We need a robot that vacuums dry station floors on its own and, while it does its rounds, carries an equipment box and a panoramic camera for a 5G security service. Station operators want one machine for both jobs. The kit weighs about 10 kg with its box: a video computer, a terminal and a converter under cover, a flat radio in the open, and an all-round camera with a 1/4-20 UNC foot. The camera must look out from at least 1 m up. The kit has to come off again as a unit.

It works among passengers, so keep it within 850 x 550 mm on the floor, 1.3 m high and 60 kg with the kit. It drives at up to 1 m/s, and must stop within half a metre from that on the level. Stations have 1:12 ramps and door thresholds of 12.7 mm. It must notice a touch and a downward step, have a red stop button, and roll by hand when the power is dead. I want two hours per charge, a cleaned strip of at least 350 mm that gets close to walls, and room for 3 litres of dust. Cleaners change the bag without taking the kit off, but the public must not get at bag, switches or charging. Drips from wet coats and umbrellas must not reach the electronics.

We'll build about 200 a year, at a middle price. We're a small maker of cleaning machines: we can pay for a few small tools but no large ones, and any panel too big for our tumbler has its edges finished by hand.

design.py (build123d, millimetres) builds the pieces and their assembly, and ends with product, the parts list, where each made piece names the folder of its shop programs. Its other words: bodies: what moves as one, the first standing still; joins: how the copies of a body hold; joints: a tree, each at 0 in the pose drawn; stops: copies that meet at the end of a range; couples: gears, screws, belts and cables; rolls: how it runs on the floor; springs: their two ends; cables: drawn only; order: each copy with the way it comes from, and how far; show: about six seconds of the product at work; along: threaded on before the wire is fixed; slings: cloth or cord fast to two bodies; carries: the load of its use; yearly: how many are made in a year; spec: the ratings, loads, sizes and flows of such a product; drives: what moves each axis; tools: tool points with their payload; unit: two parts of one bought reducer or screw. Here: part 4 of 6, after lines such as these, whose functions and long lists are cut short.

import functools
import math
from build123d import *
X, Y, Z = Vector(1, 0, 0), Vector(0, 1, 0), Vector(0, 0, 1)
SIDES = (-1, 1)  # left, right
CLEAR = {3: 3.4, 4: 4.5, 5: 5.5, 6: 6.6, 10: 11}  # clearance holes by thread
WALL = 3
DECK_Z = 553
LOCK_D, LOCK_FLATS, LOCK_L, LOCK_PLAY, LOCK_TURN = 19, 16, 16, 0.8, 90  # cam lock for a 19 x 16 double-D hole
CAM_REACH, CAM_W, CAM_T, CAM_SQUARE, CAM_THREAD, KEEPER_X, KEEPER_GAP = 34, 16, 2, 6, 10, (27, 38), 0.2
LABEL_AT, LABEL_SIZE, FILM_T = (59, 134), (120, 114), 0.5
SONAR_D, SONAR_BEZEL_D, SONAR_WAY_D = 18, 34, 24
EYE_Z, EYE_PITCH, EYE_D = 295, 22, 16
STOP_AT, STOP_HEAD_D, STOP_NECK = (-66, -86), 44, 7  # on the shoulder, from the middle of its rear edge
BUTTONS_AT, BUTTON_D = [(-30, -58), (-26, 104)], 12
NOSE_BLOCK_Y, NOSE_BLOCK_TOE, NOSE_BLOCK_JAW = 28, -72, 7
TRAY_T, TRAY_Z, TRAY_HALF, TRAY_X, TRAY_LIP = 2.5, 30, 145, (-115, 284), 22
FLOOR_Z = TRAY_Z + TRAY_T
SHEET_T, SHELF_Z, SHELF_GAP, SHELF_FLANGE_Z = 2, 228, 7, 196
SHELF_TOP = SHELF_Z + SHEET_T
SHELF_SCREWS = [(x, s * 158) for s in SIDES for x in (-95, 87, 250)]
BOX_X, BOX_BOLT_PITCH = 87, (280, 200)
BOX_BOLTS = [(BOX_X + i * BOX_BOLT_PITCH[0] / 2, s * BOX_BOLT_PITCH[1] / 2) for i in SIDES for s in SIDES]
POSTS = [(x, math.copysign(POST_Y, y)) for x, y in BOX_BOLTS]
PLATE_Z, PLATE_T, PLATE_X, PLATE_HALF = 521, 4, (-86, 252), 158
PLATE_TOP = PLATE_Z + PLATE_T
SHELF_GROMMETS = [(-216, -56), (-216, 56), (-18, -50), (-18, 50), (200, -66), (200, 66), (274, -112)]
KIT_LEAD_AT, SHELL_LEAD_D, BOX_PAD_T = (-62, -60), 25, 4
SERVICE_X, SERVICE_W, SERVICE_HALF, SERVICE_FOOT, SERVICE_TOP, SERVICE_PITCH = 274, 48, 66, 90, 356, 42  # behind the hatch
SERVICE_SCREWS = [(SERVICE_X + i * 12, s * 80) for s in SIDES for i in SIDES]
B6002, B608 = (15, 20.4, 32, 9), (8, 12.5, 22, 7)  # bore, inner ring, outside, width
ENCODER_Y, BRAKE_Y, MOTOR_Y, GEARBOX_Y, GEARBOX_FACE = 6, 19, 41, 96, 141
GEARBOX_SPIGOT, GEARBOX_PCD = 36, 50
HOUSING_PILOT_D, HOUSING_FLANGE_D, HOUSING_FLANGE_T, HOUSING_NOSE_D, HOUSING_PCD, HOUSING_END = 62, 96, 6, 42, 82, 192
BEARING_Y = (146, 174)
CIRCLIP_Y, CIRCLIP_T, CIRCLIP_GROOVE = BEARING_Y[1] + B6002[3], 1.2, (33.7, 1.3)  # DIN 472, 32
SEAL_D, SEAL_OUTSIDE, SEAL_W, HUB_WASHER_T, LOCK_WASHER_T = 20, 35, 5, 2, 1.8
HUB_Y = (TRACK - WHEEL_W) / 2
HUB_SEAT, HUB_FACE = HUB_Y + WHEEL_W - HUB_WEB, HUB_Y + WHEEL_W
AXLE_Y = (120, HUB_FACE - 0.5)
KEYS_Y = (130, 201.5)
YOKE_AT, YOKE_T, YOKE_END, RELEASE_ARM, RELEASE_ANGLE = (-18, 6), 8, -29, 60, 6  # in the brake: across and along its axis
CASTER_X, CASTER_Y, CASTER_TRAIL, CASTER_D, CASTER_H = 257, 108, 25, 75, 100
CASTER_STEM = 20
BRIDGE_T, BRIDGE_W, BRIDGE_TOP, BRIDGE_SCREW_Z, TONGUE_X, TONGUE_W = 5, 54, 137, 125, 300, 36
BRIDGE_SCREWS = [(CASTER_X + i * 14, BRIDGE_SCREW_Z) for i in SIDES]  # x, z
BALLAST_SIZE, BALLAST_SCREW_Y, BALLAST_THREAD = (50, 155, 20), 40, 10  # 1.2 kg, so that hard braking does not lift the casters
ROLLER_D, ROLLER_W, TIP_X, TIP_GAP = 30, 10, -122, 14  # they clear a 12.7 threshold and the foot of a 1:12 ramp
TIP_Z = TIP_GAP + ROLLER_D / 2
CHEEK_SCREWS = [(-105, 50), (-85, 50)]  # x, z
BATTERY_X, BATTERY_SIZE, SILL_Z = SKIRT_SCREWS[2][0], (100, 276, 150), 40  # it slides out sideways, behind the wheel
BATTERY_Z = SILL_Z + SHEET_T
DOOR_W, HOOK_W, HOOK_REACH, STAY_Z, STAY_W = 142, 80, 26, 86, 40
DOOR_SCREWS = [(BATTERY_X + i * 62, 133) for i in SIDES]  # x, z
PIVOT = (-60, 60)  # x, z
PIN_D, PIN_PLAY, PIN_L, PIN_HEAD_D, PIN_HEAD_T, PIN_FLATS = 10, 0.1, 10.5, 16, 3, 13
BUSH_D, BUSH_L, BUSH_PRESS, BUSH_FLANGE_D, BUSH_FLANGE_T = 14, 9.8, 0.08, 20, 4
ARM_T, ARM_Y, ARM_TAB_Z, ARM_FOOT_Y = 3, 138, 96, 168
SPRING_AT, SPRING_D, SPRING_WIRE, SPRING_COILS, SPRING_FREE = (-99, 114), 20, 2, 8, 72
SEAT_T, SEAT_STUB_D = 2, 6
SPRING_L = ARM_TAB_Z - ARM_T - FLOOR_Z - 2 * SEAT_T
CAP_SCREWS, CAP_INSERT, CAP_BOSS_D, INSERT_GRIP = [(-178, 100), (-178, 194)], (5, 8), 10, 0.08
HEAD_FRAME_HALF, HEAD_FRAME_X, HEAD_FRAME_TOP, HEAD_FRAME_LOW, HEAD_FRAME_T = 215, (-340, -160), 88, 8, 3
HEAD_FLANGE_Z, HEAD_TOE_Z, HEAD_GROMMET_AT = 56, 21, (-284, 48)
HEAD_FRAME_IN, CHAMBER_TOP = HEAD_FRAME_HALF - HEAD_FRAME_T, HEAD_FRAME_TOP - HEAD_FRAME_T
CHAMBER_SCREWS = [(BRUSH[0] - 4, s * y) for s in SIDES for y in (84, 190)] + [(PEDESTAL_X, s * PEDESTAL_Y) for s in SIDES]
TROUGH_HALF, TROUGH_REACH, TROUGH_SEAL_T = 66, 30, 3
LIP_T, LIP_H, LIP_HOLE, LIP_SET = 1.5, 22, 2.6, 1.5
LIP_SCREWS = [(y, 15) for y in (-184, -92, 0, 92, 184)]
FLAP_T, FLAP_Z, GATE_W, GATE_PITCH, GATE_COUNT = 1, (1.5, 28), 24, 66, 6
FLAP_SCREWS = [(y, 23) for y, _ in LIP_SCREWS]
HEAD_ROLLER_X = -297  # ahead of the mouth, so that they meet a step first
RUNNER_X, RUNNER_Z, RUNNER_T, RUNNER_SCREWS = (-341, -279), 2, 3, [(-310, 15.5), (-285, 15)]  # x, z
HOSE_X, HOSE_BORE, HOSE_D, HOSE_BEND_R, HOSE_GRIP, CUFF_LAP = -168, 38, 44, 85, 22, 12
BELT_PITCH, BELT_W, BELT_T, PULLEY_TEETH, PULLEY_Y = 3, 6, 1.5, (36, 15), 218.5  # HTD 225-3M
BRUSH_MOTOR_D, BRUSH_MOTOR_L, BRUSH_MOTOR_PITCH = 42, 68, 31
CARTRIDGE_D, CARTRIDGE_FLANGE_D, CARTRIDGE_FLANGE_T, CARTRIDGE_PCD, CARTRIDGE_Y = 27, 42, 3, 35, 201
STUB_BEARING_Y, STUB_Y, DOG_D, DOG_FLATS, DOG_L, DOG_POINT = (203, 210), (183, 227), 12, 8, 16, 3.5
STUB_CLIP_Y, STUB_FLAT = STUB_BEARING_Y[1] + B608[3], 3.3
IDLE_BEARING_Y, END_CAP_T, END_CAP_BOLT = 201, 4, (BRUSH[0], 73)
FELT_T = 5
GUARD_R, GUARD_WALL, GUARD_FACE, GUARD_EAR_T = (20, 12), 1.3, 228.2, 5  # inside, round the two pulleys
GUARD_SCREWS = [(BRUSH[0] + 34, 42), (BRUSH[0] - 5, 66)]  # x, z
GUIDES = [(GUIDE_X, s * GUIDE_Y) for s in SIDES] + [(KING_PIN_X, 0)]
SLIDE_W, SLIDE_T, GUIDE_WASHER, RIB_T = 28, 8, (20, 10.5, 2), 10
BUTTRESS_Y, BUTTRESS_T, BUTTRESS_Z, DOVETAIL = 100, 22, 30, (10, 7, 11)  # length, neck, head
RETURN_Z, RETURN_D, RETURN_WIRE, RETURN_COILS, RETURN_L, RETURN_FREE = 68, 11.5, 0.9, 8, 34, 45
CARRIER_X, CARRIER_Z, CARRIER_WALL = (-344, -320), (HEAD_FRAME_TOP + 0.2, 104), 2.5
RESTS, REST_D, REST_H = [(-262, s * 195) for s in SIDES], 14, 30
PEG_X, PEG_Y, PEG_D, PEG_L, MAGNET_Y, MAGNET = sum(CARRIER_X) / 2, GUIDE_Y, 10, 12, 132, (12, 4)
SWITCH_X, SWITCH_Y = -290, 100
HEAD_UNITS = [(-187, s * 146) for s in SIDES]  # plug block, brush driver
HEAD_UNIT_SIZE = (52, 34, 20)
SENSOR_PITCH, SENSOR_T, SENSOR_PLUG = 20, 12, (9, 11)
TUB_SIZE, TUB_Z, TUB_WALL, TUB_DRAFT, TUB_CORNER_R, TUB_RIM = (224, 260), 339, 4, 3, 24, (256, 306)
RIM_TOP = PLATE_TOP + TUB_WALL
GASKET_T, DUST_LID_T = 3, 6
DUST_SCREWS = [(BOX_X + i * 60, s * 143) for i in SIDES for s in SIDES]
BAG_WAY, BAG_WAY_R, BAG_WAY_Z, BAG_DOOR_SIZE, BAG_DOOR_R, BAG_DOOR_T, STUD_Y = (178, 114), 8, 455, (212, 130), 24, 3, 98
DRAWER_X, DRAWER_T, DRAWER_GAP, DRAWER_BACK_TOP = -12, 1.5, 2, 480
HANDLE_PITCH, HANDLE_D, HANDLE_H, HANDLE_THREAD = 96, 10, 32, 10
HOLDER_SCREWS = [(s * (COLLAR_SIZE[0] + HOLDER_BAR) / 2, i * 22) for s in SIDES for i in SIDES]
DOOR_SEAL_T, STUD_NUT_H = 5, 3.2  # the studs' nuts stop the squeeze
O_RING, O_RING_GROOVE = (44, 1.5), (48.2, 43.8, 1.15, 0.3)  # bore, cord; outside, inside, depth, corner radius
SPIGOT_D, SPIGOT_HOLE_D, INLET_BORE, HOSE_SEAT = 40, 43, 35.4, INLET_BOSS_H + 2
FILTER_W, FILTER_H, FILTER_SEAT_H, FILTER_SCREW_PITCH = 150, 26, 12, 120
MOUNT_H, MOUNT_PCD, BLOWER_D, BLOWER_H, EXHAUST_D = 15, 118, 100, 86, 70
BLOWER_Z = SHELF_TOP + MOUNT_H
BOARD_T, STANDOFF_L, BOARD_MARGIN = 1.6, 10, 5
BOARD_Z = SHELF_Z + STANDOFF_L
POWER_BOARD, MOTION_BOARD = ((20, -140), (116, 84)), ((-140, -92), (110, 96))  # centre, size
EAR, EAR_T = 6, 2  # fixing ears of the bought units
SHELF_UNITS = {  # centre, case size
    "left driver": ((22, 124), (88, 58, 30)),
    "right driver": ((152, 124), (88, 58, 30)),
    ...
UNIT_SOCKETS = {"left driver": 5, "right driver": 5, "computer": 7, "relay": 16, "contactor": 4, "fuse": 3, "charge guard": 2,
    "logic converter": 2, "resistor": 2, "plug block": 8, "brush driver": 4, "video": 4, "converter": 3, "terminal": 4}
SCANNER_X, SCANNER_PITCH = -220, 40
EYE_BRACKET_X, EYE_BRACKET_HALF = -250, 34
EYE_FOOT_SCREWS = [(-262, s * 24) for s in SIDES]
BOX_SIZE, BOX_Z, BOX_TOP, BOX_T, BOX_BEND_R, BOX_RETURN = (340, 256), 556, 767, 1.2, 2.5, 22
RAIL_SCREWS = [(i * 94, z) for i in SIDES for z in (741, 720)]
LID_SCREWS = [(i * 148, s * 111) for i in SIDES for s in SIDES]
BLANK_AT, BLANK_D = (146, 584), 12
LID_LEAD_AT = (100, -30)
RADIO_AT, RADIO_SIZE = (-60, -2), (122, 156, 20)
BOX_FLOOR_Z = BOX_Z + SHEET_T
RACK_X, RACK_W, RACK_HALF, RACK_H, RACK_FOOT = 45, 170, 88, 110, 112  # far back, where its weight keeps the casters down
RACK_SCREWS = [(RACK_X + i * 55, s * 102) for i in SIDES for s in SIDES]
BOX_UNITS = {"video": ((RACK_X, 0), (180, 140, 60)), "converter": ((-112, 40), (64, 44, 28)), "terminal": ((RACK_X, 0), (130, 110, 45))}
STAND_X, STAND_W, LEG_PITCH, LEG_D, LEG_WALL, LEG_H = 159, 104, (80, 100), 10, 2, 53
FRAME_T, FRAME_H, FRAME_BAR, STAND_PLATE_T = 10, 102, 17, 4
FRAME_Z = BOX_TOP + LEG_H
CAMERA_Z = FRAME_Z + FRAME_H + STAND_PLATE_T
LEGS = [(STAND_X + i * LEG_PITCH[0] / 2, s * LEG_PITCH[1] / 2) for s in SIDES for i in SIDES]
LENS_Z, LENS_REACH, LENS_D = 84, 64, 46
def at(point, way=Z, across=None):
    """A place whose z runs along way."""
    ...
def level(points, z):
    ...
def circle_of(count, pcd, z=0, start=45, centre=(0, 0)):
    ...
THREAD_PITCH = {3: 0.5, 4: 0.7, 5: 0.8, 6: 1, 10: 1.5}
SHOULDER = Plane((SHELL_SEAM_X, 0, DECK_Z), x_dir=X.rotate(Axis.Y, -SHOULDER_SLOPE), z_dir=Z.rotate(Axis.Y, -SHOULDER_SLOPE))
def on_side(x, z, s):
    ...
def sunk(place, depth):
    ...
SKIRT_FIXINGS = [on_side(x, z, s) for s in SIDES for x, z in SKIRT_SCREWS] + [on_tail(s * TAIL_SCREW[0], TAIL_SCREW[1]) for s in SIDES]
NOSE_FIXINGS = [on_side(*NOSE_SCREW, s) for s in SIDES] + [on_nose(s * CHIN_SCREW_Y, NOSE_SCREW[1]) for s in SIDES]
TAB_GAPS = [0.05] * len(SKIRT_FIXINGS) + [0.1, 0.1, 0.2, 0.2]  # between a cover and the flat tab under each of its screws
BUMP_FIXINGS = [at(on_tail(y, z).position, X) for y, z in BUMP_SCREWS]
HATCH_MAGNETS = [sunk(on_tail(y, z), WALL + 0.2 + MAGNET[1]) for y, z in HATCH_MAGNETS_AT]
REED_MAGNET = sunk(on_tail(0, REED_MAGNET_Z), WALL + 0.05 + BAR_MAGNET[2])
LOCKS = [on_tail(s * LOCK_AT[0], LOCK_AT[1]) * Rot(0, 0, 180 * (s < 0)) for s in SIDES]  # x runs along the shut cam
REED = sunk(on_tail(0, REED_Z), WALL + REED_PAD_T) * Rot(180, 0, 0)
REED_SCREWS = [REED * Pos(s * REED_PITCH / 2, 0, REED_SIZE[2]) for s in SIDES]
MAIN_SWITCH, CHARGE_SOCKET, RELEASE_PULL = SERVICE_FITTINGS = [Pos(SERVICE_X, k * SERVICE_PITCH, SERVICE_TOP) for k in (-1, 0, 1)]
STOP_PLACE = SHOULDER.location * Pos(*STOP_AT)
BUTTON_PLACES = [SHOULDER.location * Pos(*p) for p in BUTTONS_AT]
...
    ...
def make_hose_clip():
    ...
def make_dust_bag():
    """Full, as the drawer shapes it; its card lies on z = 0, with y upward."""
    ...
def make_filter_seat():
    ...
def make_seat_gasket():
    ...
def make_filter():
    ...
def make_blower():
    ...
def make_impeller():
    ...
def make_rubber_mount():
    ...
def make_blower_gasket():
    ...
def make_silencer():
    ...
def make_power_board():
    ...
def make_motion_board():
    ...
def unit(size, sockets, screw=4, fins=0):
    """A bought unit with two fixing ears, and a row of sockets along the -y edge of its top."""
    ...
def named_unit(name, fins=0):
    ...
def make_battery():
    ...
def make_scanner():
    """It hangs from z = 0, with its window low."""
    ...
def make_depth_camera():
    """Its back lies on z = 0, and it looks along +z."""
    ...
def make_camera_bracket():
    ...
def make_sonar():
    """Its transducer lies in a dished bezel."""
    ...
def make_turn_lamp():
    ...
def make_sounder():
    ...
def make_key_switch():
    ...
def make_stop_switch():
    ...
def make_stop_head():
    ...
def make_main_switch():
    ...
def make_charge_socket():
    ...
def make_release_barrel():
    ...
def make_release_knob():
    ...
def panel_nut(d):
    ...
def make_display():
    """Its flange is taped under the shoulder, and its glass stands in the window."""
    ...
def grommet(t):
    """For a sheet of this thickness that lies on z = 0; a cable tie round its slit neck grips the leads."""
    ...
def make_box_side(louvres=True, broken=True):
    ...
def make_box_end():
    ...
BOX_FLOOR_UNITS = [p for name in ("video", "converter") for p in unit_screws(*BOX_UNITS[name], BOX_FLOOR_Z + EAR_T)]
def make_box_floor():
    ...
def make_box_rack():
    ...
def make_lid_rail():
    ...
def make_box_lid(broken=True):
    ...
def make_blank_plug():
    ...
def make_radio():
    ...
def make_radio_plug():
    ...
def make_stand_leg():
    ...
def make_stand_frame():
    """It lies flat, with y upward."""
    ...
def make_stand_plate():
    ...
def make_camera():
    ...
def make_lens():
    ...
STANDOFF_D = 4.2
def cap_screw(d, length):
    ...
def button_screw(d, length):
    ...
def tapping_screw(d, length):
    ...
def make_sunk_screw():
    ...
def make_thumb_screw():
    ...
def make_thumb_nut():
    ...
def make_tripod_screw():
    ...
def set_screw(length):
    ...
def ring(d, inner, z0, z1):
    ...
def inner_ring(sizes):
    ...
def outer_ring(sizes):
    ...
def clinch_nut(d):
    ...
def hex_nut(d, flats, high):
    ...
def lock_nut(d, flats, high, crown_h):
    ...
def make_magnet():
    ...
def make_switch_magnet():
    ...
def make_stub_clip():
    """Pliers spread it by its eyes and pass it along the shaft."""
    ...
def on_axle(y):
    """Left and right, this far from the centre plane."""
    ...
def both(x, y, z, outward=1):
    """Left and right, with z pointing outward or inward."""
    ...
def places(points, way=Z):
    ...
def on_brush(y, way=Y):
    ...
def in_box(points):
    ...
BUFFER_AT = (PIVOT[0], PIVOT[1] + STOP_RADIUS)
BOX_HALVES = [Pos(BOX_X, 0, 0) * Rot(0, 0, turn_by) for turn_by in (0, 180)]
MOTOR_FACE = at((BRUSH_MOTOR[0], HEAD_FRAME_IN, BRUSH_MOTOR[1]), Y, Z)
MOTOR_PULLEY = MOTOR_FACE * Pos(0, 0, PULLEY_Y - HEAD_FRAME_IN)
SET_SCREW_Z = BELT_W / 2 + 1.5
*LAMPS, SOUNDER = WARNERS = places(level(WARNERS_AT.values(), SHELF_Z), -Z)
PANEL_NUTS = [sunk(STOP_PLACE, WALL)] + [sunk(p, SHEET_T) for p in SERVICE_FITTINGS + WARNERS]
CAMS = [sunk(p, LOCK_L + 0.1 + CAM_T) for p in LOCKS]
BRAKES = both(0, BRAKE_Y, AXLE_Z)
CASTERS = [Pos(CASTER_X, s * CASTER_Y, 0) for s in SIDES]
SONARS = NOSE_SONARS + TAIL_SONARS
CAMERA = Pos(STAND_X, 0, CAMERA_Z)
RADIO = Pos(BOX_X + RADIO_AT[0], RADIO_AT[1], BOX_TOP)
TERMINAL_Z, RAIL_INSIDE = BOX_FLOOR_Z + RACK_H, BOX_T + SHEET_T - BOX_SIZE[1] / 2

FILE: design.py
UNIT_PLACES = {name: Pos(*centre, SHELF_TOP) * Rot(0, 0, 180 * (centre[1] < 0)) for name, (centre, _) in SHELF_UNITS.items()}
FLIP = Rot(180, 0, 0)
STAY_FIXINGS = [p for p in SKIRT_FIXINGS if p.position.Z < STAY_Z]
TAB_NUTS = [sunk(p, WALL + gap + SHEET_T) * FLIP for p, gap in zip(SKIRT_FIXINGS + NOSE_FIXINGS, TAB_GAPS) if p.position.Z > STAY_Z]
STAY_NUTS = [sunk(p, WALL + TAB_GAPS[0] + TRAY_T) * FLIP for p in STAY_FIXINGS]
GROMMETS = places(level(SHELF_GROMMETS, SHELF_Z) + level([KIT_LEAD_AT], BOX_Z)) + places(in_box(level([LID_LEAD_AT], BOX_TOP)), -Z)
SPIGOTS = [INLET, Pos(HOSE_X, 0, HEAD_FRAME_TOP)]
HEAD_UNIT_PLACES = [Pos(*p, HEAD_FRAME_TOP) * Rot(0, 0, -90) for p in HEAD_UNITS]

if __name__ == "__main__":
    box_side, pin, roller, seat, m5_short = make_box_side(), make_pin(), make_roller(), make_spring_seat(), button_screw(5, 10)

    def copies(part, spots):
        return [spot * part for spot in spots]

    assembly = Compound(children=[
        # Covers
        Location() * make_front_cover(),  # Front cover-1
        Location() * make_upper_shell(),  # Upper shell-1
        Location() * make_skirt(),  # Skirt-1
        Location() * make_gutter(),  # Gutter-1
        Location() * make_seam_strip(),  # Seam strip-1
        Location() * make_hatch(),  # Hatch-1
        Location() * make_hatch_frame(),  # Hatch frame-1
        *copies(make_magnet(), HATCH_MAGNETS + [p * FLIP for p in HATCH_MAGNETS]),  # Hatch magnet
        *copies(make_lock_barrel(), LOCKS),  # Lock barrel
        *copies(panel_nut(LOCK_D), [sunk(p, WALL + 0.9) * FLIP for p in LOCKS]),  # Lock nut
        *copies(make_lock_plug(), LOCKS),  # Lock plug
        *copies(make_lock_cam(), CAMS),  # Lock cam
        *copies(button_screw(4, 8), [p * FLIP for p in CAMS]),  # Cam screw
        REED_MAGNET * make_switch_magnet(),  # Switch magnet-1
        REED * make_hatch_switch(),  # Hatch switch-1
        *copies(tapping_screw(2.2, 9.5), REED_SCREWS),  # Hatch switch screw
        Location() * make_rear_bumper(),  # Rear bumper-1
        *copies(make_side_label(), [sunk(on_side(*LABEL_AT, s), -0.03) for s in SIDES]),  # Side label
        SHOULDER.location * make_shoulder_panel(),  # Shoulder panel-1
        *copies(make_nose_block(), [Pos(0, s * NOSE_BLOCK_Y, 0) for s in SIDES]),  # Nose block
        *copies(button_screw(4, 8), SKIRT_FIXINGS),  # Skirt screw
        *copies(button_screw(4, 8), NOSE_FIXINGS),  # Front cover screw
        *copies(tapping_screw(2.9, 9.5), [sunk(p, WALL + 0.15) * FLIP for p in BUMP_FIXINGS]),  # Rear bumper screw
        # Chassis
        Location() * make_base_tray(),  # Base tray-1
        *copies(clinch_nut(5), [p * Pos(q) * FLIP for p in on_axle(WALL_IN) for q in circle_of(4, HOUSING_PCD)]),  # Clinch nut
        *copies(clinch_nut(5), places(level(SHELF_SCREWS, SHELF_Z - TRAY_T), -Z)),  # Tray nut
        *copies(clinch_nut(5), [p for x, z in CHEEK_SCREWS for p in both(x, WALL_IN, z, -1)]),  # Cheek nut
        *copies(clinch_nut(4), [p for x, z in DOOR_SCREWS for p in both(x, WALL_IN, z, -1)]),  # Door nut
        Location() * make_shelf(),  # Shelf-1
        *copies(clinch_nut(4), places(level(SHELF_NUTS, SHELF_Z), -Z)),  # Shelf nut
        *copies(clinch_nut(4), TAB_NUTS),  # Cover nut
        *copies(button_screw(5, 8), places(level(SHELF_SCREWS, SHELF_TOP))),  # Shelf screw
        *copies(make_post(), [Pos(*p, SHELF_TOP) for p in POSTS]),  # Post
        *copies(button_screw(6, 12), places(level(POSTS, SHELF_Z), -Z)),  # Post foot screw
        Pos(0, 0, PLATE_Z) * make_deck_plate(),  # Deck plate-1
        *copies(clinch_nut(4), places(level(DUST_SCREWS, PLATE_Z), -Z)),  # Deck nut
        *copies(button_screw(6, 16), places(level(POSTS, PLATE_TOP))),  # Deck screw
        *copies(make_deck_spacer(), [Pos(*p, PLATE_TOP) for p in BOX_BOLTS]),  # Deck spacer
        *copies(button_screw(6, 12), places(level(BOX_BOLTS, PLATE_Z), -Z)),  # Spacer screw
        *copies(make_box_pad(), [Pos(*p, DECK_Z - 0.5) for p in BOX_BOLTS]),  # Box pad
        Pos(*KIT_LEAD_AT, DECK_Z - 0.5) * make_lead_pad(),  # Lead pad-1
        # Wheel drives
        *copies(make_bearing_housing(), on_axle(GEARBOX_FACE)),  # Bearing housing
        *copies(outer_ring(B6002), [p for y in BEARING_Y for p in on_axle(y)]),  # Axle bearing outer
        *copies(inner_ring(B6002), [p for y in BEARING_Y for p in on_axle(y)]),  # Axle bearing inner
        *copies(make_bearing_sleeve(), on_axle(BEARING_Y[0] + B6002[3])),  # Bearing sleeve
        *copies(make_circlip(), on_axle(CIRCLIP_Y)),  # Circlip
        *copies(make_lip_seal(), on_axle(HOUSING_END - SEAL_W)),  # Lip seal
        *copies(make_seal_ring(), on_axle(CIRCLIP_Y)),  # Seal ring
        *copies(make_axle(), on_axle(AXLE_Y[0])),  # Axle
        *copies(make_key(), [p for y in KEYS_Y for p in on_axle(y)]),  # Key
        *copies(make_gearbox_case(), on_axle(GEARBOX_Y)),  # Gearbox case
        *copies(make_gearbox_output(), on_axle(GEARBOX_Y)),  # Gearbox output
        *copies(make_wheel_stator(), on_axle(MOTOR_Y)),  # Wheel stator
        *copies(make_wheel_rotor(), on_axle(MOTOR_Y)),  # Wheel rotor
        *copies(make_wheel_brake(), BRAKES),  # Wheel brake
        *copies(make_release_yoke(), BRAKES),  # Release yoke
        *copies(make_release_lever(), BRAKES),  # Release lever
        *copies(make_wheel_encoder(), on_axle(ENCODER_Y)),  # Wheel encoder
        *copies(cap_screw(4, 16), [p * Pos(q) for p in on_axle(TRAY_HALF + HOUSING_FLANGE_T) for q in circle_of(4, GEARBOX_PCD, start=0)]),  # Gearbox screw
        *copies(cap_screw(5, 12), [p * Pos(q) for p in on_axle(TRAY_HALF + HOUSING_FLANGE_T) for q in circle_of(4, HOUSING_PCD)]),  # Drive screw
        *copies(make_wheel_hub(), on_axle(HUB_Y)),  # Wheel hub
        *copies(make_tyre(), on_axle(HUB_Y)),  # Tyre
        *copies(ring(22, CLEAR[6], 0, HUB_WASHER_T), on_axle(HUB_FACE)),  # Hub washer
        *copies(ring(10.8, 6.5, 0, LOCK_WASHER_T), on_axle(HUB_FACE + HUB_WASHER_T)),  # Lock washer
        *copies(button_screw(6, 16), on_axle(HUB_FACE + HUB_WASHER_T + LOCK_WASHER_T)),  # Hub screw
        # Casters, anti-tip rollers, battery
        Location() * make_caster_bridge(),  # Caster bridge-1
        *copies(make_sensor_bracket(), [Pos(0, 0, BRIDGE_SCREW_Z) * Rot(a, 0, 0) for a in (180, 0)]),  # Sensor bracket
        *copies(m5_short, [p for x, z in BRIDGE_SCREWS for p in both(x, TRAY_HALF + SHEET_T, z)]),  # Bridge screw
        *copies(make_caster_stem(), CASTERS),  # Caster stem
        *copies(make_caster_fork(), CASTERS),  # Caster fork
        *copies(make_caster_wheels(), [p * at((CASTER_TRAIL, 0, CASTER_D / 2), Y) for p in CASTERS]),  # Caster wheels
        *copies(lock_nut(10, 16, 8.4, 11.4), [p * Pos(0, 0, CASTER_H + BRIDGE_T) for p in CASTERS]),  # Caster nut
        Pos(CASTER_X, 0, CASTER_H + BRIDGE_T) * make_ballast_bar(),  # Ballast bar-1
        *copies(button_screw(6, 12), places([(CASTER_X, s * BALLAST_SCREW_Y, CASTER_H) for s in SIDES], -Z)),  # Ballast screw
        *copies(make_cheek(), [at((TIP_X, y, TIP_Z), -Y, X) for y in (-TRAY_HALF, TRAY_HALF + TRAY_T)]),  # Cheek
        *copies(button_screw(5, 8), [p for x, z in CHEEK_SCREWS for p in both(x, TRAY_HALF + TRAY_T, z)]),  # Cheek screw
        *copies(pin, both(TIP_X, TRAY_HALF + TRAY_T, TIP_Z)),  # Tip pin
        *copies(roller, both(TIP_X, TRAY_HALF + TRAY_T + 0.25, TIP_Z)),  # Tip roller
        *copies(m5_short, both(TIP_X, TRAY_HALF, TIP_Z, -1)),  # Tip pin screw
        Pos(BATTERY_X, 0, SILL_Z) * make_battery_tray(),  # Battery tray-1
        Pos(BATTERY_X, 0, BATTERY_Z) * make_battery(),  # Battery-1
        *copies(make_battery_door(), [Pos(BATTERY_X, 0, 0) * Rot(0, 0, a) for a in (180, 0)]),  # Battery door
        *copies(make_battery_pad(), both(BATTERY_X, TRAY_HALF, DOOR_SCREWS[0][1], -1)),  # Battery pad
        *copies(clinch_nut(4), STAY_NUTS),  # Stay nut
        *copies(button_screw(4, 8), [p for x, z in DOOR_SCREWS for p in both(x, TRAY_HALF + TRAY_T, z)]),  # Door screw
        # Head suspension
        Location() * make_left_arm(),  # Left arm-1
        Location() * make_right_arm(),  # Right arm-1
        *copies(make_pivot_bush(), both(PIVOT[0], ARM_Y + BUSH_FLANGE_T, PIVOT[1], -1)),  # Pivot bush
        *copies(pin, [p for x, z in (PIVOT, BUFFER_AT) for p in both(x, WALL_IN, z, -1)]),  # Arm pin
        *copies(m5_short, [p for x, z in (PIVOT, BUFFER_AT) for p in both(x, TRAY_HALF, z)]),  # Arm pin screw
        *copies(make_buffer(), both(BUFFER_AT[0], WALL_IN - 0.25, BUFFER_AT[1], -1)),  # Rubber buffer
        *copies(seat, [at((SPRING_AT[0], s * SPRING_AT[1], z), way) for z, way in ((FLOOR_Z, Z), (ARM_TAB_Z - ARM_T, -Z)) for s in SIDES]),  # Spring seat
        *copies(coil(SPRING_D, SPRING_WIRE, SPRING_L), [Pos(SPRING_AT[0], s * SPRING_AT[1], FLOOR_Z + SEAT_T) for s in SIDES]),  # Balance spring
        *copies(m5_short, [at(Vector(p) + X * ARM_T, X) for p in ARM_FIXINGS]),  # Arm screw
        # Head
        Location() * make_head_frame(),  # Head frame-1
        *copies(clinch_nut(5), [at(Vector(p) - X * HEAD_FRAME_T, -X) for p in ARM_FIXINGS] + [at((END_CAP_BOLT[0], -HEAD_FRAME_IN, END_CAP_BOLT[1]), Y)]),  # Frame nut
        Location() * make_brush_chamber(),  # Brush chamber-1
        Pos(0, 0, CHAMBER_TOP - TROUGH_SEAL_T) * make_trough_gasket(),  # Trough gasket-1
        *copies(tapping_screw(3.5, 13), places(level(CHAMBER_SCREWS, HEAD_FRAME_TOP))),  # Chamber screw
        *copies(pin, both(HEAD_ROLLER_X, HEAD_FRAME_IN, ROLLER_D / 2, -1)),  # Head pin
        *copies(roller, both(HEAD_ROLLER_X, HEAD_FRAME_IN - 0.25, ROLLER_D / 2, -1)),  # Head roller
        *copies(m5_short, both(HEAD_ROLLER_X, HEAD_FRAME_HALF, ROLLER_D / 2)),  # Head pin screw
        Location() * make_left_runner(),  # Left runner-1
        Location() * make_right_runner(),  # Right runner-1
        *copies(make_sunk_screw(), [p for x, z in RUNNER_SCREWS for p in both(x, HEAD_FRAME_HALF + RUNNER_T, z)]),  # Runner screw
        LIP * make_lip(),  # Lip-1
        LIP * Pos(0, 0, LIP_T) * make_lip_clamp(),  # Lip clamp-1
        *copies(tapping_screw(2.2, 9.5), [LIP * Pos(y, z, LIP_T + SHEET_T) for y, z in LIP_SCREWS]),  # Lip screw
        FLAP * make_flap(),  # Flap-1
        FLAP * Pos(0, 0, FLAP_T) * make_skid(),  # Skid-1
        *copies(tapping_screw(2.2, 9.5), [FLAP * Pos(y, z, FLAP_T + SHEET_T) for y, z in FLAP_SCREWS]),  # Flap screw
        on_brush(CARTRIDGE_Y) * make_brush_cartridge(),  # Brush cartridge-1
        *copies(make_sunk_screw(), places(CARTRIDGE_SCREWS, Y)),  # Cartridge screw
        *copies(outer_ring(B608), [on_brush(y) for y in STUB_BEARING_Y] + [on_brush(-IDLE_BEARING_Y, -Y)]),  # Brush bearing outer
        *copies(inner_ring(B608), [on_brush(y) for y in STUB_BEARING_Y] + [on_brush(-IDLE_BEARING_Y, -Y)]),  # Brush bearing inner
        on_brush(STUB_Y[0]) * make_brush_stub(),  # Brush stub-1
        on_brush(STUB_CLIP_Y) * make_stub_clip(),  # Stub clip-1
        on_brush(PULLEY_Y) * pulley(PULLEY_TEETH[0], B608[0]),  # Brush pulley-1
        on_brush(PULLEY_Y) * at((STUB_FLAT + 12, 0, SET_SCREW_Z), X) * set_screw(12),  # Brush pulley screw-1
        MOTOR_FACE * make_brush_motor(),  # Brush motor-1
        MOTOR_FACE * make_brush_rotor(),  # Brush rotor-1
        *copies(button_screw(3, 8), places(BRUSH_MOTOR_SCREWS, Y)),  # Brush motor screw
        MOTOR_PULLEY * pulley(PULLEY_TEETH[1], 5),  # Motor pulley-1
        MOTOR_PULLEY * at((2 + 3, 0, SET_SCREW_Z), X) * set_screw(3),  # Motor pulley screw-1
        BELT_PLANE.offset(PULLEY_Y + 1.5).location * make_belt(),  # Belt-1
        Location() * make_belt_guard(),  # Belt guard-1
        *copies(button_screw(3, 8), [at((x, HEAD_FRAME_HALF + GUARD_EAR_T, z), Y) for x, z in GUARD_SCREWS]),  # Guard screw
        on_brush(0) * make_brush_roller(),  # Brush roller-1
        *copies(make_felt_ring(), [on_brush(s * (HEAD_FRAME_IN - FELT_T), Y * s) for s in SIDES]),  # Felt ring
        Location() * make_end_cap(),  # End cap-1
        at((END_CAP_BOLT[0], -HEAD_FRAME_HALF - END_CAP_T, END_CAP_BOLT[1]), -Y) * button_screw(5, 12),  # End cap bolt-1
        *copies(make_drop_sensor(), DROP_SENSORS),  # Drop sensor
        *copies(button_screw(3, 16), [at(q, p.z_axis.direction) for p in DROP_SENSORS for q in sensor_holes(p, SENSOR_T)]),  # Sensor screw
        *copies(make_bumper_switch(), [Pos(SWITCH_X, s * SWITCH_Y, HEAD_FRAME_TOP) for s in SIDES]),  # Bumper switch
        *copies(button_screw(3, 6), places(level(SWITCH_SCREWS, HEAD_FRAME_TOP + EAR_T))),  # Switch screw
        Pos(*HEAD_GROMMET_AT, CHAMBER_TOP) * grommet(HEAD_FRAME_T),  # Head grommet-1
        HEAD_UNIT_PLACES[0] * unit(HEAD_UNIT_SIZE, UNIT_SOCKETS["plug block"], screw=3),  # Head plug block-1
        HEAD_UNIT_PLACES[1] * unit(HEAD_UNIT_SIZE, UNIT_SOCKETS["brush driver"], screw=3, fins=2),  # Brush driver-1
        *copies(button_screw(3, 6), places(HEAD_UNIT_SCREWS)),  # Head unit screw
        Location() * make_left_end_piece(),  # Left end piece-1
        Location() * make_right_end_piece(),  # Right end piece-1
        *copies(ring(CAP_INSERT[0], 4, -CAP_INSERT[1], 0), places(level(CAP_FIXINGS, HEAD_FRAME_TOP), -Z)),  # End piece insert
        *copies(button_screw(4, 10), places(level(CAP_FIXINGS, CHAMBER_TOP), -Z)),  # End piece screw
        *copies(make_cover_rest(), places(level(RESTS, HEAD_FRAME_TOP))),  # Cover rest
        *copies(tapping_screw(3.5, 13), places(level(RESTS, CHAMBER_TOP), -Z)),  # Rest screw
        # Bumper
        Location() * make_bumper_carrier(),  # Bumper carrier-1
        *copies(make_buttress(), [Pos(0, s * BUTTRESS_Y, 0) for s in SIDES]),  # Buttress
        *copies(pin, places(level(GUIDES, HEAD_FRAME_TOP))),  # Guide pin
        *copies(ring(*GUIDE_WASHER[:2], 0, GUIDE_WASHER[2]), places(level(GUIDES, HEAD_FRAME_TOP + PIN_L - GUIDE_WASHER[2]))),  # Guide washer
        *copies(m5_short, places(level(GUIDES, CHAMBER_TOP), -Z)),  # Guide screw
        *copies(coil(RETURN_D, RETURN_WIRE, RETURN_L), places(RETURNS, -X)),  # Bumper spring
        *copies(cap_screw(5, 8), places(RETURNS, -X)),  # Spring post
        *copies(clinch_nut(5), [at(Vector(p) + X * HEAD_FRAME_T, X) for p in RETURNS]),  # Post nut
        Location() * make_head_cover(),  # Head cover-1
        *copies(make_head_block(), [at((PEG_X, s * PEG_Y, CARRIER_Z[1]), Z, X * s) for s in SIDES]),  # Head block

        *copies(make_magnet(), [at((PEG_X, s * MAGNET_Y, CARRIER_Z[1]), way) for way in (-Z, Z) for s in SIDES]),  # Cover magnet
        # Dust system
        Location() * make_dust_chamber(),  # Dust chamber-1
        *copies(make_hose_spigot(), SPIGOTS),  # Hose spigot
        *copies(make_o_ring(), [sunk(p, -O_RING_GROOVE[2] / 2) for p in SPIGOTS]),  # Spigot seal
        *copies(tapping_screw(3.5, 13), [sunk(p, TUB_WALL) * FLIP for p in INLET_SCREWS] + places(HEAD_INLET_SCREWS, -Z)),  # Spigot screw
        Location() * make_hose(),  # Hose-1
        *copies(make_hose_cuff(), [sunk(p, -HOSE_SEAT) for p in SPIGOTS]),  # Hose cuff
        *copies(make_hose_clip(), [sunk(p, -HOSE_SEAT - HOSE_GRIP / 2) for p in SPIGOTS]),  # Hose clip
        *copies(make_drawer_rail(), DRAWER_RAILS),  # Drawer rail
        *copies(tapping_screw(3.5, 13), places(DRAWER_RAIL_SCREWS, -Z)),  # Drawer rail screw
        Location() * make_bag_drawer(),  # Bag drawer-1
        COLLAR * make_collar_holder(),  # Collar holder-1
        *copies(tapping_screw(2.2, 6.5), [COLLAR * Pos(*p, -DRAWER_T) * FLIP for p in HOLDER_SCREWS]),  # Holder screw
        HANDLE * make_drawer_handle(),  # Drawer handle-1
        *copies(button_screw(4, 12), [p * FLIP for p in HANDLE_SCREWS]),  # Handle screw
        COLLAR * make_dust_bag(),  # Dust bag-1
        BAG_SWITCH * make_bag_switch(),  # Bag switch-1
        sunk(BAG_SWITCH, TUB_WALL) * FLIP * panel_nut(BUTTON_D),  # Bag switch nut-1
        Pos(BOX_X, 0, TUB_FLOOR) * make_filter_seat(),  # Filter seat-1
        Pos(BOX_X, 0, TUB_FLOOR) * make_seat_gasket(),  # Seat gasket-1
        *copies(tapping_screw(3.5, 13), places(FILTER_SCREWS, -Z)),  # Filter seat screw
        Pos(BOX_X, 0, TUB_FLOOR + FILTER_SEAT_H) * make_filter(),  # Filter-1
        Pos(BOX_X, 0, RIM_TOP - 0.5) * make_dust_gasket(),  # Dust gasket-1
        Pos(BOX_X, 0, RIM_TOP + GASKET_T) * make_dust_lid(),  # Dust lid-1
        *copies(make_thumb_screw(), places(level(DUST_SCREWS, RIM_TOP + GASKET_T + DUST_LID_T))),  # Thumb screw
        *copies(button_screw(4, 20), [sunk(p, TUB_WALL) * FLIP for p in STUDS]),  # Door stud
        *copies(hex_nut(4, 7, STUD_NUT_H), STUDS),  # Stud nut
        sunk(BAG_DOOR, DOOR_SEAL_T - STUD_NUT_H) * make_door_gasket(),  # Door gasket-1
        sunk(BAG_DOOR, -STUD_NUT_H) * make_bag_door(),  # Bag door-1
        *copies(make_thumb_nut(), [sunk(p, -STUD_NUT_H - BAG_DOOR_T) for p in STUDS]),  # Thumb nut
        *copies(make_rubber_mount(), places(MOUNTS)),  # Rubber mount
        Pos(BOX_X, 0, BLOWER_Z) * make_blower(),  # Blower-1
        Pos(BOX_X, 0, BLOWER_Z) * make_impeller(),  # Impeller-1
        *copies(button_screw(4, 8), [Pos(x, y, BLOWER_Z + 3) for x, y, _ in MOUNTS]),  # Blower screw
        Pos(BOX_X, 0, BLOWER_Z + BLOWER_H) * make_blower_gasket(),  # Blower gasket-1
        Pos(BOX_X, 0, SHELF_TOP) * make_silencer(),  # Silencer-1
        # Electronics
        *copies(ring(STANDOFF_D, 3, 0, STANDOFF_L), places(STANDOFFS)),  # Standoff
        Pos(*POWER_BOARD[0], BOARD_Z) * make_power_board(),  # Power board-1
        Pos(*MOTION_BOARD[0], BOARD_Z) * make_motion_board(),  # Motion board-1
        *copies(button_screw(3, 6), [Pos(x, y, BOARD_Z + BOARD_T) for x, y, _ in STANDOFFS]),  # Board screw
        *copies(named_unit("left driver", fins=5), [UNIT_PLACES["left driver"], UNIT_PLACES["right driver"]]),  # Wheel driver
        UNIT_PLACES["computer"] * named_unit("computer", fins=10),  # Computer-1
        UNIT_PLACES["relay"] * named_unit("relay"),  # Safety relay-1
        *copies(named_unit("contactor"), [UNIT_PLACES["contactor"], SECOND_CONTACTOR]),  # Contactor
        UNIT_PLACES["resistor"] * named_unit("resistor"),  # Precharge resistor-1
        UNIT_PLACES["fuse"] * named_unit("fuse"),  # Main fuse-1
        UNIT_PLACES["charge guard"] * named_unit("charge guard"),  # Charge guard-1
        UNIT_PLACES["logic converter"] * named_unit("logic converter", fins=2),  # Logic converter-1
        *copies(button_screw(4, 6), places(SHELF_UNIT_SCREWS)),  # Unit screw
        Pos(SERVICE_X, 0, SHELF_TOP) * make_service_panel(),  # Service panel-1
        *copies(button_screw(4, 6), places(level(SERVICE_SCREWS, SHELF_TOP + SHEET_T))),  # Service panel screw
        TAIL_BLOCK * unit(HEAD_UNIT_SIZE, UNIT_SOCKETS["plug block"], screw=3),  # Tail plug block-1
        *copies(button_screw(3, 6), TAIL_BLOCK_SCREWS),  # Tail block screw
        *copies(grommet(SHEET_T), GROMMETS),  # Grommet
        Pos(*KIT_LEAD_AT, PLATE_Z) * grommet(PLATE_T),  # Deck grommet-1
        Pos(SCANNER_X, 0, SHELF_Z) * make_scanner(),  # Laser scanner-1
        *copies(button_screw(3, 6), places(SCANNER_SCREWS)),  # Scanner screw
        *copies(make_edge_bracket(), EDGE_BRACKETS),  # Edge bracket
        *copies(button_screw(3, 6), places(EDGE_FIXINGS)),  # Edge bracket screw
        *copies(make_edge_sensor(), EDGE_SENSORS),  # Edge sensor
        *copies(button_screw(3, 16), [at(q, p.z_axis.direction) for p in EDGE_SENSORS for q in sensor_holes(p, SENSOR_T)]),  # Edge sensor screw
        *copies(make_turn_lamp(), LAMPS),  # Turn lamp
        SOUNDER * make_sounder(),  # Sounder-1
        Location() * make_camera_bracket(),  # Camera bracket-1
        *copies(button_screw(4, 6), places(level(EYE_FOOT_SCREWS, SHELF_TOP + SHEET_T))),  # Bracket screw
        at((EYE_BRACKET_X - SHEET_T, 0, EYE_Z), -X, Y) * make_depth_camera(),  # Depth camera-1
        *copies(button_screw(3, 6), [at((EYE_BRACKET_X, s * EYE_PITCH, EYE_Z), X) for s in SIDES]),  # Depth camera screw
        *copies(make_sonar(), SONARS),  # Ultrasonic sensor
        *copies(panel_nut(SONAR_D), [sunk(p, WALL + sag) * FLIP for p, sag in zip(SONARS, (0.45, 0.45, 0.7, 0.7))]),  # Sensor nut
        sunk(STOP_PLACE, -FILM_T) * make_stop_switch(),  # Stop switch-1
        sunk(STOP_PLACE, -FILM_T - STOP_NECK) * make_stop_head(),  # Stop mushroom-1
        MAIN_SWITCH * make_main_switch(),  # Main switch-1
        CHARGE_SOCKET * make_charge_socket(),  # Charge socket-1
        RELEASE_PULL * make_release_barrel(),  # Release barrel-1
        RELEASE_PULL * make_release_knob(),  # Release knob-1
        *copies(panel_nut(22), [p * FLIP for p in PANEL_NUTS]),  # Panel nut
        *copies(make_key_switch(), [sunk(p, -FILM_T) for p in BUTTON_PLACES]),  # Key switch
        *copies(panel_nut(BUTTON_D), [sunk(p, WALL) * FLIP for p in BUTTON_PLACES]),  # Key switch nut
        sunk(DISPLAY_PLACE, WALL) * make_display(),  # Display-1
        # Equipment box
        *copies(box_side, BOX_HALVES),  # Box side
        *copies(make_box_end(), [half * at((BOX_T - BOX_SIZE[0] / 2, 0, BOX_Z), X, Y) for half in BOX_HALVES]),  # Box end
        BOX_HALVES[0] * make_box_floor(),  # Box floor-1
        *copies(clinch_nut(4), places(in_box(level([p[:2] for p in RACK_SCREWS + BOX_FLOOR_UNITS], BOX_Z)), -Z)),  # Floor nut
        *copies(button_screw(6, 10), places(level(BOX_BOLTS, BOX_FLOOR_Z))),  # Box bolt
        *copies(make_lid_rail(), BOX_HALVES),  # Lid rail
        *copies(clinch_nut(4), [half * at((x, RAIL_INSIDE, z), Y) for half in BOX_HALVES for x, z in RAIL_SCREWS]),  # Rail nut
        *copies(clinch_nut(4), [half * at((x, y, BOX_TOP - 2 * SHEET_T), -Z) for half in BOX_HALVES for x, y in LID_SCREWS if y < 0]),  # Lid nut
        *copies(button_screw(4, 6), [half * at((x, -BOX_SIZE[1] / 2, z), -Y) for half in BOX_HALVES for x, z in RAIL_SCREWS]),  # Rail screw
        *copies(make_blank_plug(), [half * at((BLANK_AT[0], -BOX_SIZE[1] / 2, BLANK_AT[1]), -Y) for half in BOX_HALVES]),  # Blank plug
        Pos(BOX_X, 0, BOX_TOP - SHEET_T) * make_box_lid(),  # Box lid-1
        *copies(button_screw(4, 6), places(in_box(level(LID_SCREWS, BOX_TOP)))),  # Lid screw
        Pos(BOX_X + RACK_X, 0, BOX_FLOOR_Z) * make_box_rack(),  # Box rack-1
        *copies(clinch_nut(4), places(in_box(unit_screws(*BOX_UNITS["terminal"], TERMINAL_Z - SHEET_T)), -Z)),  # Rack nut
        *copies(button_screw(4, 6), places(in_box(level(RACK_SCREWS, BOX_FLOOR_Z + SHEET_T)))),  # Rack screw
        Pos(*in_box([BOX_UNITS["video"][0]])[0], BOX_FLOOR_Z) * named_unit("video", fins=14),  # Video unit-1
        Pos(*in_box([BOX_UNITS["converter"][0]])[0], BOX_FLOOR_Z) * named_unit("converter", fins=3),  # Converter-1
        *copies(button_screw(4, 6), places(in_box(BOX_FLOOR_UNITS))),  # Box unit screw
        Pos(BOX_X + RACK_X, 0, TERMINAL_Z) * named_unit("terminal"),  # Terminal-1
        *copies(button_screw(4, 6), places(in_box(unit_screws(*BOX_UNITS["terminal"], TERMINAL_Z + EAR_T)))),  # Terminal screw
        RADIO * make_radio(),  # Radio-1
        RADIO * Pos(22 - RADIO_SIZE[0] / 2, -RADIO_SIZE[1] / 2, 6) * make_radio_plug(),  # Radio plug-1
        # Stand and camera
        *copies(make_stand_leg(), places(level(LEGS, BOX_TOP))),  # Stand leg
        *copies(cap_screw(5, 65), places(level(LEGS, BOX_TOP - SHEET_T), -Z)),  # Leg screw
        *copies(make_stand_frame(), [at((STAND_X, s * LEG_PITCH[1] / 2, FRAME_Z), -Y, X) for s in SIDES]),  # Stand frame
        Pos(STAND_X, 0, FRAME_Z + FRAME_H) * make_stand_plate(),  # Stand plate-1
        *copies(button_screw(4, 12), places(level(LEGS, CAMERA_Z))),  # Stand screw
        CAMERA * make_camera(),  # Panoramic camera-1
        *copies(make_lens(), [CAMERA * at(Z * LENS_Z + way * (LENS_REACH - 10), way) for way in (X, Y, -X, -Y)]),  # Lens
        CAMERA * at(Z * -STAND_PLATE_T, -Z) * make_tripod_screw(),  # Tripod screw-1
    ])


# ---- Product

def made(name, material, finish, **more):
    return {"folder": name.lower().replace(" ", "_"), "material": material, "finish": finish, **more}


def bought(name, finish=None, grams=None, **more):
    return {"bought": name, **({"finish": finish} if finish else {}), **({"grams": grams} if grams else {}), **more}


def thread(d, start, way, length, male=False, pitch=None):
    return {"male": male, "d": d, "pitch": pitch or THREAD_PITCH[d], "from": list(start), "to": list(Vector(start) + way * length)}


def barrel(d, length):
    return [thread(d, (0, 0, 0), -Z, length, True, 1)]


def nut_thread(d):
    return [thread(d, (0, 0, 0), Z, 3.5, pitch=1)]


def some(name, *numbers):
    return [f"{name}-{n}" for n in numbers]


def every(name, count):
    return some(name, *range(1, count + 1))


def ones(*names):
    return [f"{name}-1" for name in names]


def put(names, way=None, travel=60, **more):
    names = [names] if isinstance(names, str) else names
    return {"put": names, **({"from": list(way), "travel": travel} if way else {}), **more}


def group(name, *steps):
    return {"group": name, "steps": list(steps)}


def normal(place):
    return Plane(place).z_dir


def each(name, spots, way=1, travel=30, first=1):
    """One step for each copy, along the z of its place."""
    return [put(f"{name}-{first + k}", normal(p) * way, travel) for k, p in enumerate(spots)]


def hinge(name, on, point, axis=Y, **more):
    return {"name": name, "type": "hinge", "on": on, "moves": name, "at": list(point), "axis": list(axis), **more}


STEEL, ALU, ALU_SHEET = "steel DC01", "aluminium 6061-T6", "aluminium 5052-H32"
WHITE, WHITE_PAINT, BLACK, BLACK_PAINT, GREY = "#f1f0ec plastic", "#ecebe6 paint", "#1b1b1d plastic", "#18181a paint", "#8d9094 plastic"
GEARMOTOR = ("brushless motor 24 V 80 W 3000 rpm with planetary gearbox 25:1, peak 11 N m, keyed hollow output, "
    "spring brake 0.14 N m, 20 ms, with hand release, and encoder")
BRUSH_DRIVE = "brushless motor 24 V 55 W 3000 rpm with Hall sensors"
BLOWER = "brushless suction blower motor 24 V 200 W 18000 rpm with driver for 20 to 30 V and thermal cut-out"
CASTER = "twin-wheel swivel castor 75 mm with ball race and M10 stem"
STOP = "emergency stop switch 22 mm, two NC contacts, turn to release"
PANORAMA = "panoramic camera 12 V 15 W with four fisheye lenses"
PULL = "turn-to-lock Bowden pull 22 mm with NC contact"
LOCK = "quarter-turn cam lock 19 x 16, keyed alike, key held while open"
PLUG_BLOCK = bought("sensor plug block, eight ports", "#d8b421 plastic", 30)
HANDS = {"left": (1, -1), "right": (2, 1)}  # copy number, side
SWIVELS = {"caster": (1, -1), "second caster": (2, 1)}

MADE = {
    "Front cover": ("ABS", WHITE), "Upper shell": ("ABS", WHITE), "Skirt": ("ABS", WHITE), "Head cover": ("ABS", WHITE),
    "Rear bumper": ("PA12", WHITE), "Left end piece": ("PA12", "#dedcd8 plastic"), "Right end piece": ("PA12", "#dedcd8 plastic"),
    "Side label": ("PET", "#c3c2bf plastic"), "Shoulder panel": ("PET", "#f3f1f6 plastic"), "Nose block": ("PA12", WHITE),
    "Head block": ("PA12", WHITE), "Hatch": ("ABS", WHITE), "Hatch frame": ("PA12", WHITE), "Gutter": ("PA12", GREY),
    "Base tray": (STEEL, BLACK_PAINT), "Shelf": (STEEL, BLACK_PAINT), "Caster bridge": (STEEL, BLACK_PAINT), "Cheek": (STEEL, BLACK_PAINT),
    "Battery tray": (STEEL, BLACK_PAINT), "Battery door": (STEEL, BLACK_PAINT), "Battery pad": ("foam", "black foam"),
    "Camera bracket": (STEEL, BLACK_PAINT), "Sensor bracket": (STEEL, BLACK_PAINT), "Service panel": (STEEL, BLACK_PAINT),
    "Lead pad": ("foam", "black foam"), "Edge bracket": (STEEL, BLACK_PAINT), "Ballast bar": ("mild steel S235", BLACK_PAINT),
    "Post": (ALU, "aluminium"), "Deck plate": (ALU, "aluminium"), "Deck spacer": (ALU, "aluminium"), "Box pad": ("foam", "black foam"),
    "Bearing housing": (ALU, "black anodised aluminium"), "Axle": ("steel C45", "blackened steel"),
    "Bearing sleeve": ("stainless steel 303", "stainless steel"),
    "Seal ring": ("stainless steel 303", "stainless steel"), "Wheel hub": (ALU, "black anodised aluminium"),
    "Tyre": ("rubber NBR", "#d9d7d2 rubber"),
    "Left arm": (STEEL, BLACK_PAINT), "Right arm": (STEEL, BLACK_PAINT), "Pivot bush": ("acetal (POM)", WHITE),
    "Spring seat": ("acetal (POM)", BLACK),
    "Rubber buffer": ("rubber NBR", "black rubber"), "Balance spring": ("spring steel", "blackened steel"),
    "Bumper spring": ("spring steel", "blackened steel"),
    "Head frame": (ALU_SHEET, BLACK_PAINT), "Brush chamber": ("PA12", BLACK), "Trough gasket": ("foam", "black foam"),
    "End cap": ("PA12", BLACK), "Belt guard": ("PA12", BLACK), "Cover rest": ("acetal (POM)", BLACK), "Bumper carrier": ("PA12", BLACK),
    "Buttress": ("PA12", BLACK), "Left runner": ("PA12", BLACK), "Right runner": ("PA12", BLACK),
    "Lip": ("rubber NBR", "black rubber"), "Lip clamp": (STEEL, BLACK_PAINT), "Flap": ("rubber NBR", "black rubber"),
    "Skid": ("stainless steel 304", "stainless steel"),
    "Brush cartridge": (ALU, "aluminium"), "Brush stub": ("stainless steel 303", "stainless steel"), "Felt ring": ("felt", "grey felt"),
    "Dust chamber": ("PP", "#4a4d52 plastic"), "Hose spigot": ("ABS", BLACK), "Filter seat": ("ABS", GREY),
    "Dust gasket": ("foam", "black foam"), "Dust lid": ("PP", "#4a4d52 plastic"), "Bag door": (ALU_SHEET, "aluminium"),
    "Door gasket": ("foam", "black foam"), "Bag drawer": (ALU_SHEET, "aluminium"), "Collar holder": ("PA12", GREY),
    "Drawer rail": ("PA12", GREY),
    "Seat gasket": ("foam", "black foam"), "Blower gasket": ("foam", "black foam"), "Power board": ("FR4", "green plastic"),
    "Motion board": ("FR4", "green plastic"),
    "Box side": (STEEL, WHITE_PAINT), "Box end": (STEEL, WHITE_PAINT), "Box floor": (STEEL, WHITE_PAINT), "Lid rail": (STEEL, WHITE_PAINT),
    "Box rack": (ALU_SHEET, "aluminium"),
    "Box lid": (ALU_SHEET, WHITE_PAINT), "Stand leg": (ALU, WHITE_PAINT), "Stand frame": (ALU, WHITE_PAINT),
    "Stand plate": (ALU, WHITE_PAINT),
}
# Screws of the drives, pins, pulleys and head are bought with a thread-locking patch, which their names leave out
FASTENERS = {
    "ISO7380 M3x6": ["Board screw", "Scanner screw", "Depth camera screw", "Head unit screw", "Switch screw", "Tail block screw",
        "Edge bracket screw"],
    "ISO7380 M3x8": ["Brush motor screw", "Guard screw"], "ISO7380 M3x16": ["Sensor screw", "Edge sensor screw"],
    "ISO7380 M4x6": ["Unit screw", "Bracket screw", "Rail screw", "Lid screw", "Rack screw", "Box unit screw", "Terminal screw",
        "Service panel screw"],
    "ISO7380 M4x8": ["Skirt screw", "Front cover screw", "Door screw", "Blower screw", "Cam screw"],
    "ISO7380 M4x10": ["End piece screw"], "ISO7380 M4x12": ["Stand screw", "Handle screw"], "ISO7380 M4x20": ["Door stud"],
    "ISO4032 M4": ["Stud nut"], "DIN466 M4": ["Thumb nut"],
    "ISO7380 M5x8": ["Shelf screw", "Cheek screw"],
    "ISO7380 M5x10": ["Tip pin screw", "Arm pin screw", "Bridge screw", "Arm screw", "Head pin screw", "Guide screw"],
    "ISO7380 M5x12": ["End cap bolt"], "ISO4762 M5x8": ["Spring post"], "ISO7089 M10": ["Guide washer"],
    "ISO7380 M6x10": ["Box bolt"], "ISO7380 M6x12": ["Post foot screw", "Spacer screw", "Ballast screw"], "ISO7380 M6x16": ["Deck screw", "Hub screw"],
    "ISO4762 M4x16": ["Gearbox screw"], "ISO4762 M5x12": ["Drive screw"], "ISO4762 M5x65": ["Leg screw"],
    "ISO10642 M3x6": ["Cartridge screw", "Runner screw"],
    "ISO4026 M3x12": ["Brush pulley screw"], "ISO4026 M3x3": ["Motor pulley screw"], "ISO7040 M10": ["Caster nut"],
    "TAPPING 2.2x6.5": ["Holder screw"], "TAPPING 2.2x9.5": ["Lip screw", "Flap screw", "Hatch switch screw"],
    "TAPPING 2.9x9.5": ["Rear bumper screw"],
    "TAPPING 3.5x13": ["Filter seat screw", "Chamber screw", "Spigot screw", "Rest screw", "Drawer rail screw"],
    "MAGNET 12x4": ["Cover magnet", "Hatch magnet"], "ORING 44x1.5": ["Spigot seal"],
    "INSERT M4x8": ["End piece insert"], "CLINCH M5": ["Clinch nut", "Tray nut", "Cheek nut", "Frame nut", "Post nut"], "STANDOFF M3x10": ["Standoff"],
    "CLINCH M4": ["Door nut", "Shelf nut", "Cover nut", "Deck nut", "Stay nut", "Floor nut", "Rail nut", "Lid nut", "Rack nut"],
    "BEARING 6002": ["Axle bearing outer", "Axle bearing inner"], "BEARING 608": ["Brush bearing outer", "Brush bearing inner"],
}
UNITS = {
    "Gearbox case": bought(GEARMOTOR, "aluminium", 520,
        threads=[thread(4, p, -Z, 10) for p in circle_of(4, GEARBOX_PCD, GEARBOX_FACE - GEARBOX_Y, start=0)]),
    "Gearbox output": bought(GEARMOTOR, "steel", 220), "Wheel stator": bought(GEARMOTOR, BLACK_PAINT, 620),
    "Wheel rotor": bought(GEARMOTOR, "steel", 260),
    "Wheel brake": bought(GEARMOTOR, "zinc steel", 240), "Wheel encoder": bought(GEARMOTOR, BLACK, 30),
    "Release yoke": bought(GEARMOTOR, "zinc steel", 10, threads=[thread(5, (YOKE_END, 0, YOKE_AT[1]), X, 9)]),
    "Release lever": bought("screw-in hand-release lever M5 with cable eye", "zinc steel", 18,
        threads=[thread(5, (YOKE_END, 0, YOKE_AT[1]), X, 8, True)]),
    "Release barrel": bought(PULL, "zinc steel", 45, threads=barrel(22, 16)), "Release knob": bought(PULL, "#d8b421 plastic", 15),
    "Lock barrel": bought(LOCK, "chrome", 18, threads=barrel(LOCK_D, LOCK_L)),
    "Lock plug": bought(LOCK, "chrome", 14, threads=[thread(4, (0, 0, -LOCK_L - CAM_T), Z, CAM_THREAD)]),
    "Lock nut": bought("panel nut M19 x 1", "zinc steel", 5, threads=nut_thread(LOCK_D)),
    "Lock cam": bought("straight cam 34 x 2 for a cam lock", "zinc steel", 9, material="mild steel S235"),
    "Hatch switch": bought("reed switch 30 V with two contacts, closed by a magnet within 20 mm", BLACK, 4),
    "Switch magnet": bought("neodymium bar magnet N42 20 x 6 x 4, magnetised along its length", "chrome", 4),
    "Key": bought("parallel key DIN 6885 A 5 x 5 x 14", "steel", material="steel C45"),
    "Circlip": bought("internal circlip DIN 472 32 x 1.2", "blackened steel", material="spring steel", flexible=True),
    "Stub clip": bought("external circlip DIN 471 8 x 0.8", "blackened steel", material="spring steel", flexible=True),
    "Lip seal": bought("rotary lip seal 20 x 35 x 5", "black rubber", material="rubber NBR"),
    "Hub washer": bought("washer DIN 440 6.6 x 22 x 2", "zinc steel", material="mild steel S235"),
    "Lock washer": bought("wedge-lock washer pair DIN 25201-4 M6", "zinc steel", material="steel C45"),
    "Caster stem": bought(CASTER, "zinc steel", 80, threads=[thread(10, (0, 0, CASTER_H), Z, CASTER_STEM, True)]),
    "Caster fork": bought(CASTER, BLACK, 130), "Caster wheels": bought(CASTER, "#6c6e70 rubber", 190),
    "Battery": bought("LiFePO4 battery pack 25.6 V 30 Ah with BMS protection, thermistor and CAN port", "#24384f plastic", 7800),
    "Brush motor": bought(BRUSH_DRIVE, BLACK_PAINT, 340, threads=[thread(3, p, -Z, 6) for p in circle_of(2, BRUSH_MOTOR_PITCH, start=0)]),
    "Brush rotor": bought(BRUSH_DRIVE, "steel", 110),
    "Brush pulley": bought("timing pulley HTD 3M, 36 teeth, bore 8", "aluminium", 21,
        threads=[thread(3, (B608[0] / 2, 0, SET_SCREW_Z), X, 12)]),
    "Motor pulley": bought("timing pulley HTD 3M, 15 teeth, bore 5", "aluminium", 4, threads=[thread(3, (2.5, 0, SET_SCREW_Z), X, 4)]),
    "Belt": bought("timing belt HTD 225-3M-6", "black rubber", 4, material="rubber CR"),
    "Brush roller": bought("brush roller 60 x 420 with PP core and opposed nylon bristle helices", "#33363b plastic", 380, material="PP"),
    "Drop sensor": bought("infrared drop sensor 5 V with background suppression and two outputs, on within a set range of 10 to 200 mm",
        BLACK, 8),
    "Edge sensor": bought("class 1 laser distance sensor 24 V 1 W, range 2 m, 5 ms, output on within a set window", BLACK, 20),
    "Bumper switch": bought("slotted light barrier 5 to 24 V with two outputs, on while its beam is clear", BLACK, 3),
    "Head plug block": PLUG_BLOCK, "Tail plug block": PLUG_BLOCK,
    "Seam strip": bought("self-adhesive EPDM strip 18 x 1.5, from the roll", "#77797d rubber", material="rubber EPDM"),
    "Brush driver": bought("brushless motor driver 20 to 30 V 6 A with current sensing", "aluminium", 55),
    "Hose": bought("wire-reinforced polyurethane suction hose, bore 38", "black rubber", 170, material="TPU"),
    "Hose clip": bought("worm-drive hose clip DIN 3017 32-50 x 9", "stainless steel", 22),
    "Hose cuff": bought("polyurethane cuff for a 38 suction hose", "black rubber", 20, material="TPU"),
    "Dust bag": bought("nonwoven dust bag 3.5 L with card collar and self-closing rubber diaphragm", "#e8e2d0 felt", 35, material="felt"),
    "Drawer handle": bought("aluminium bow handle 10 x 96, M4", "aluminium", 28, threads=[thread(4, p, Z, HANDLE_THREAD) for p in HANDLE_FEET]),
    "Bag switch": bought("vacuum switch 2 to 10 kPa, 30 V, M12 with sealing washer", BLACK, 20, threads=barrel(BUTTON_D, 10)),
    "Bag switch nut": bought("panel nut M12 x 1", "zinc steel", 2, threads=nut_thread(BUTTON_D)),
    "Filter": bought("pleated H13 filter 150 x 150 x 26 with foam rim", "white felt", 110, material="foam"),
    "Thumb screw": bought("knurled thumb screw DIN 464 M4 x 20", "zinc steel", 9, threads=[thread(4, (0, 0, 0), -Z, 20, True)]),
    "Rubber mount": bought("rubber bobbin mount 15 x 15, M4", "black rubber", 7,
        threads=[thread(4, (0, 0, 0), -Z, 10, True), thread(4, (0, 0, MOUNT_H), -Z, 6)]),
    "Blower": bought(BLOWER, "zinc steel", 780), "Impeller": bought(BLOWER, "aluminium", 220),
    "Silencer": bought("open-cell acoustic foam sleeve 140 x 12", "#3a3a3c foam", 25, material="foam"),
    "Wheel driver": bought("brushless motor driver 20 to 30 V 10 A with Hall and encoder inputs, encoder output and safe torque off",
        BLACK_PAINT, 210),
    "Computer": bought("fanless navigation computer 24 V 20 W with CAN port", "aluminium", 550),
    "Safety relay": bought("configurable two-channel safety relay 24 V, 20 ms, with 24 inputs, 6 outputs and a speed and direction monitor",
        "#d8b421 plastic", 260),
    "Contactor": bought("DC contactor 24 V 50 A with mirror contact", BLACK, 170),
    "Precharge resistor": bought("aluminium-housed resistor 10 ohm 25 W", "aluminium", 16),
    "Turn lamp": bought("amber LED signal lamp 22 mm, 24 V 1 W", "#e08a12 plastic", 20, threads=barrel(22, 16)),
    "Sounder": bought("piezo sounder 22 mm, 24 V 0.5 W, 85 dB at 1 m", BLACK, 20, threads=barrel(22, 16)),
    "Main fuse": bought("fuse holder with MIDI fuse 32 V 40 A", BLACK, 40),
    "Charge guard": bought("ideal diode module 40 V 20 A with 15 A blade fuse", BLACK, 35),
    "Logic converter": bought("buck-boost DC-DC converter 18 to 36 V in, 24 V 4 A out, current limited", "aluminium", 110),
    "Grommet": bought("strain-relief grommet with cable tie, for an 18 hole in 2 mm sheet", "black rubber", material="rubber EPDM"),
    "Head grommet": bought("strain-relief grommet with cable tie, for an 18 hole in 3 mm sheet", "black rubber", material="rubber EPDM"),
    "Deck grommet": bought("strain-relief grommet with cable tie, for an 18 hole in 4 mm sheet", "black rubber", material="rubber EPDM"),
    "Laser scanner": bought("laser scanner 24 V 4 W, 270 degrees, with switched fields and their outputs", BLACK, 130,
        threads=[thread(3, p, -Z, 7) for p in circle_of(4, SCANNER_PITCH * math.sqrt(2))]),
    "Depth camera": bought("stereo depth camera USB 5 V, 87 x 58 degrees, to 3 m", BLACK, 70,
        threads=[thread(3, (s * EYE_PITCH, 0, 0), Z, 6) for s in SIDES]),
    "Ultrasonic sensor": bought("ultrasonic range sensor 5 V, M18", "#b4b4b2 plastic", 14, threads=barrel(SONAR_D, 16)),
    "Sensor nut": bought("panel nut M18 x 1", BLACK, 1, threads=nut_thread(SONAR_D)),
    "Stop switch": bought(STOP, GREY, 45, threads=barrel(22, 16)), "Stop mushroom": bought(STOP, "#a81e2c plastic", 12),
    "Main switch": bought("rotary battery switch 48 V 50 A", BLACK, 70, threads=barrel(22, 16)),
    "Charge socket": bought("keyed charge socket 30 V 15 A with interlock contact", BLACK, 35, threads=barrel(22, 16)),
    "Panel nut": bought("panel nut M22 x 1", BLACK, 2, threads=nut_thread(22)),
    "Key switch": bought("key switch 12 mm 24 V, spring return, keyed alike", "chrome", 12, threads=barrel(BUTTON_D, 12)),
    "Key switch nut": bought("panel nut M12 x 1", "zinc steel", 2, threads=nut_thread(BUTTON_D)),
    "Display": bought("LCD touch display module 5 V", "#aebfe8 plastic", 70),
    "Blank plug": bought("snap-in blanking plug for a 12 hole", "#d5d4d0 rubber", material="TPE"),
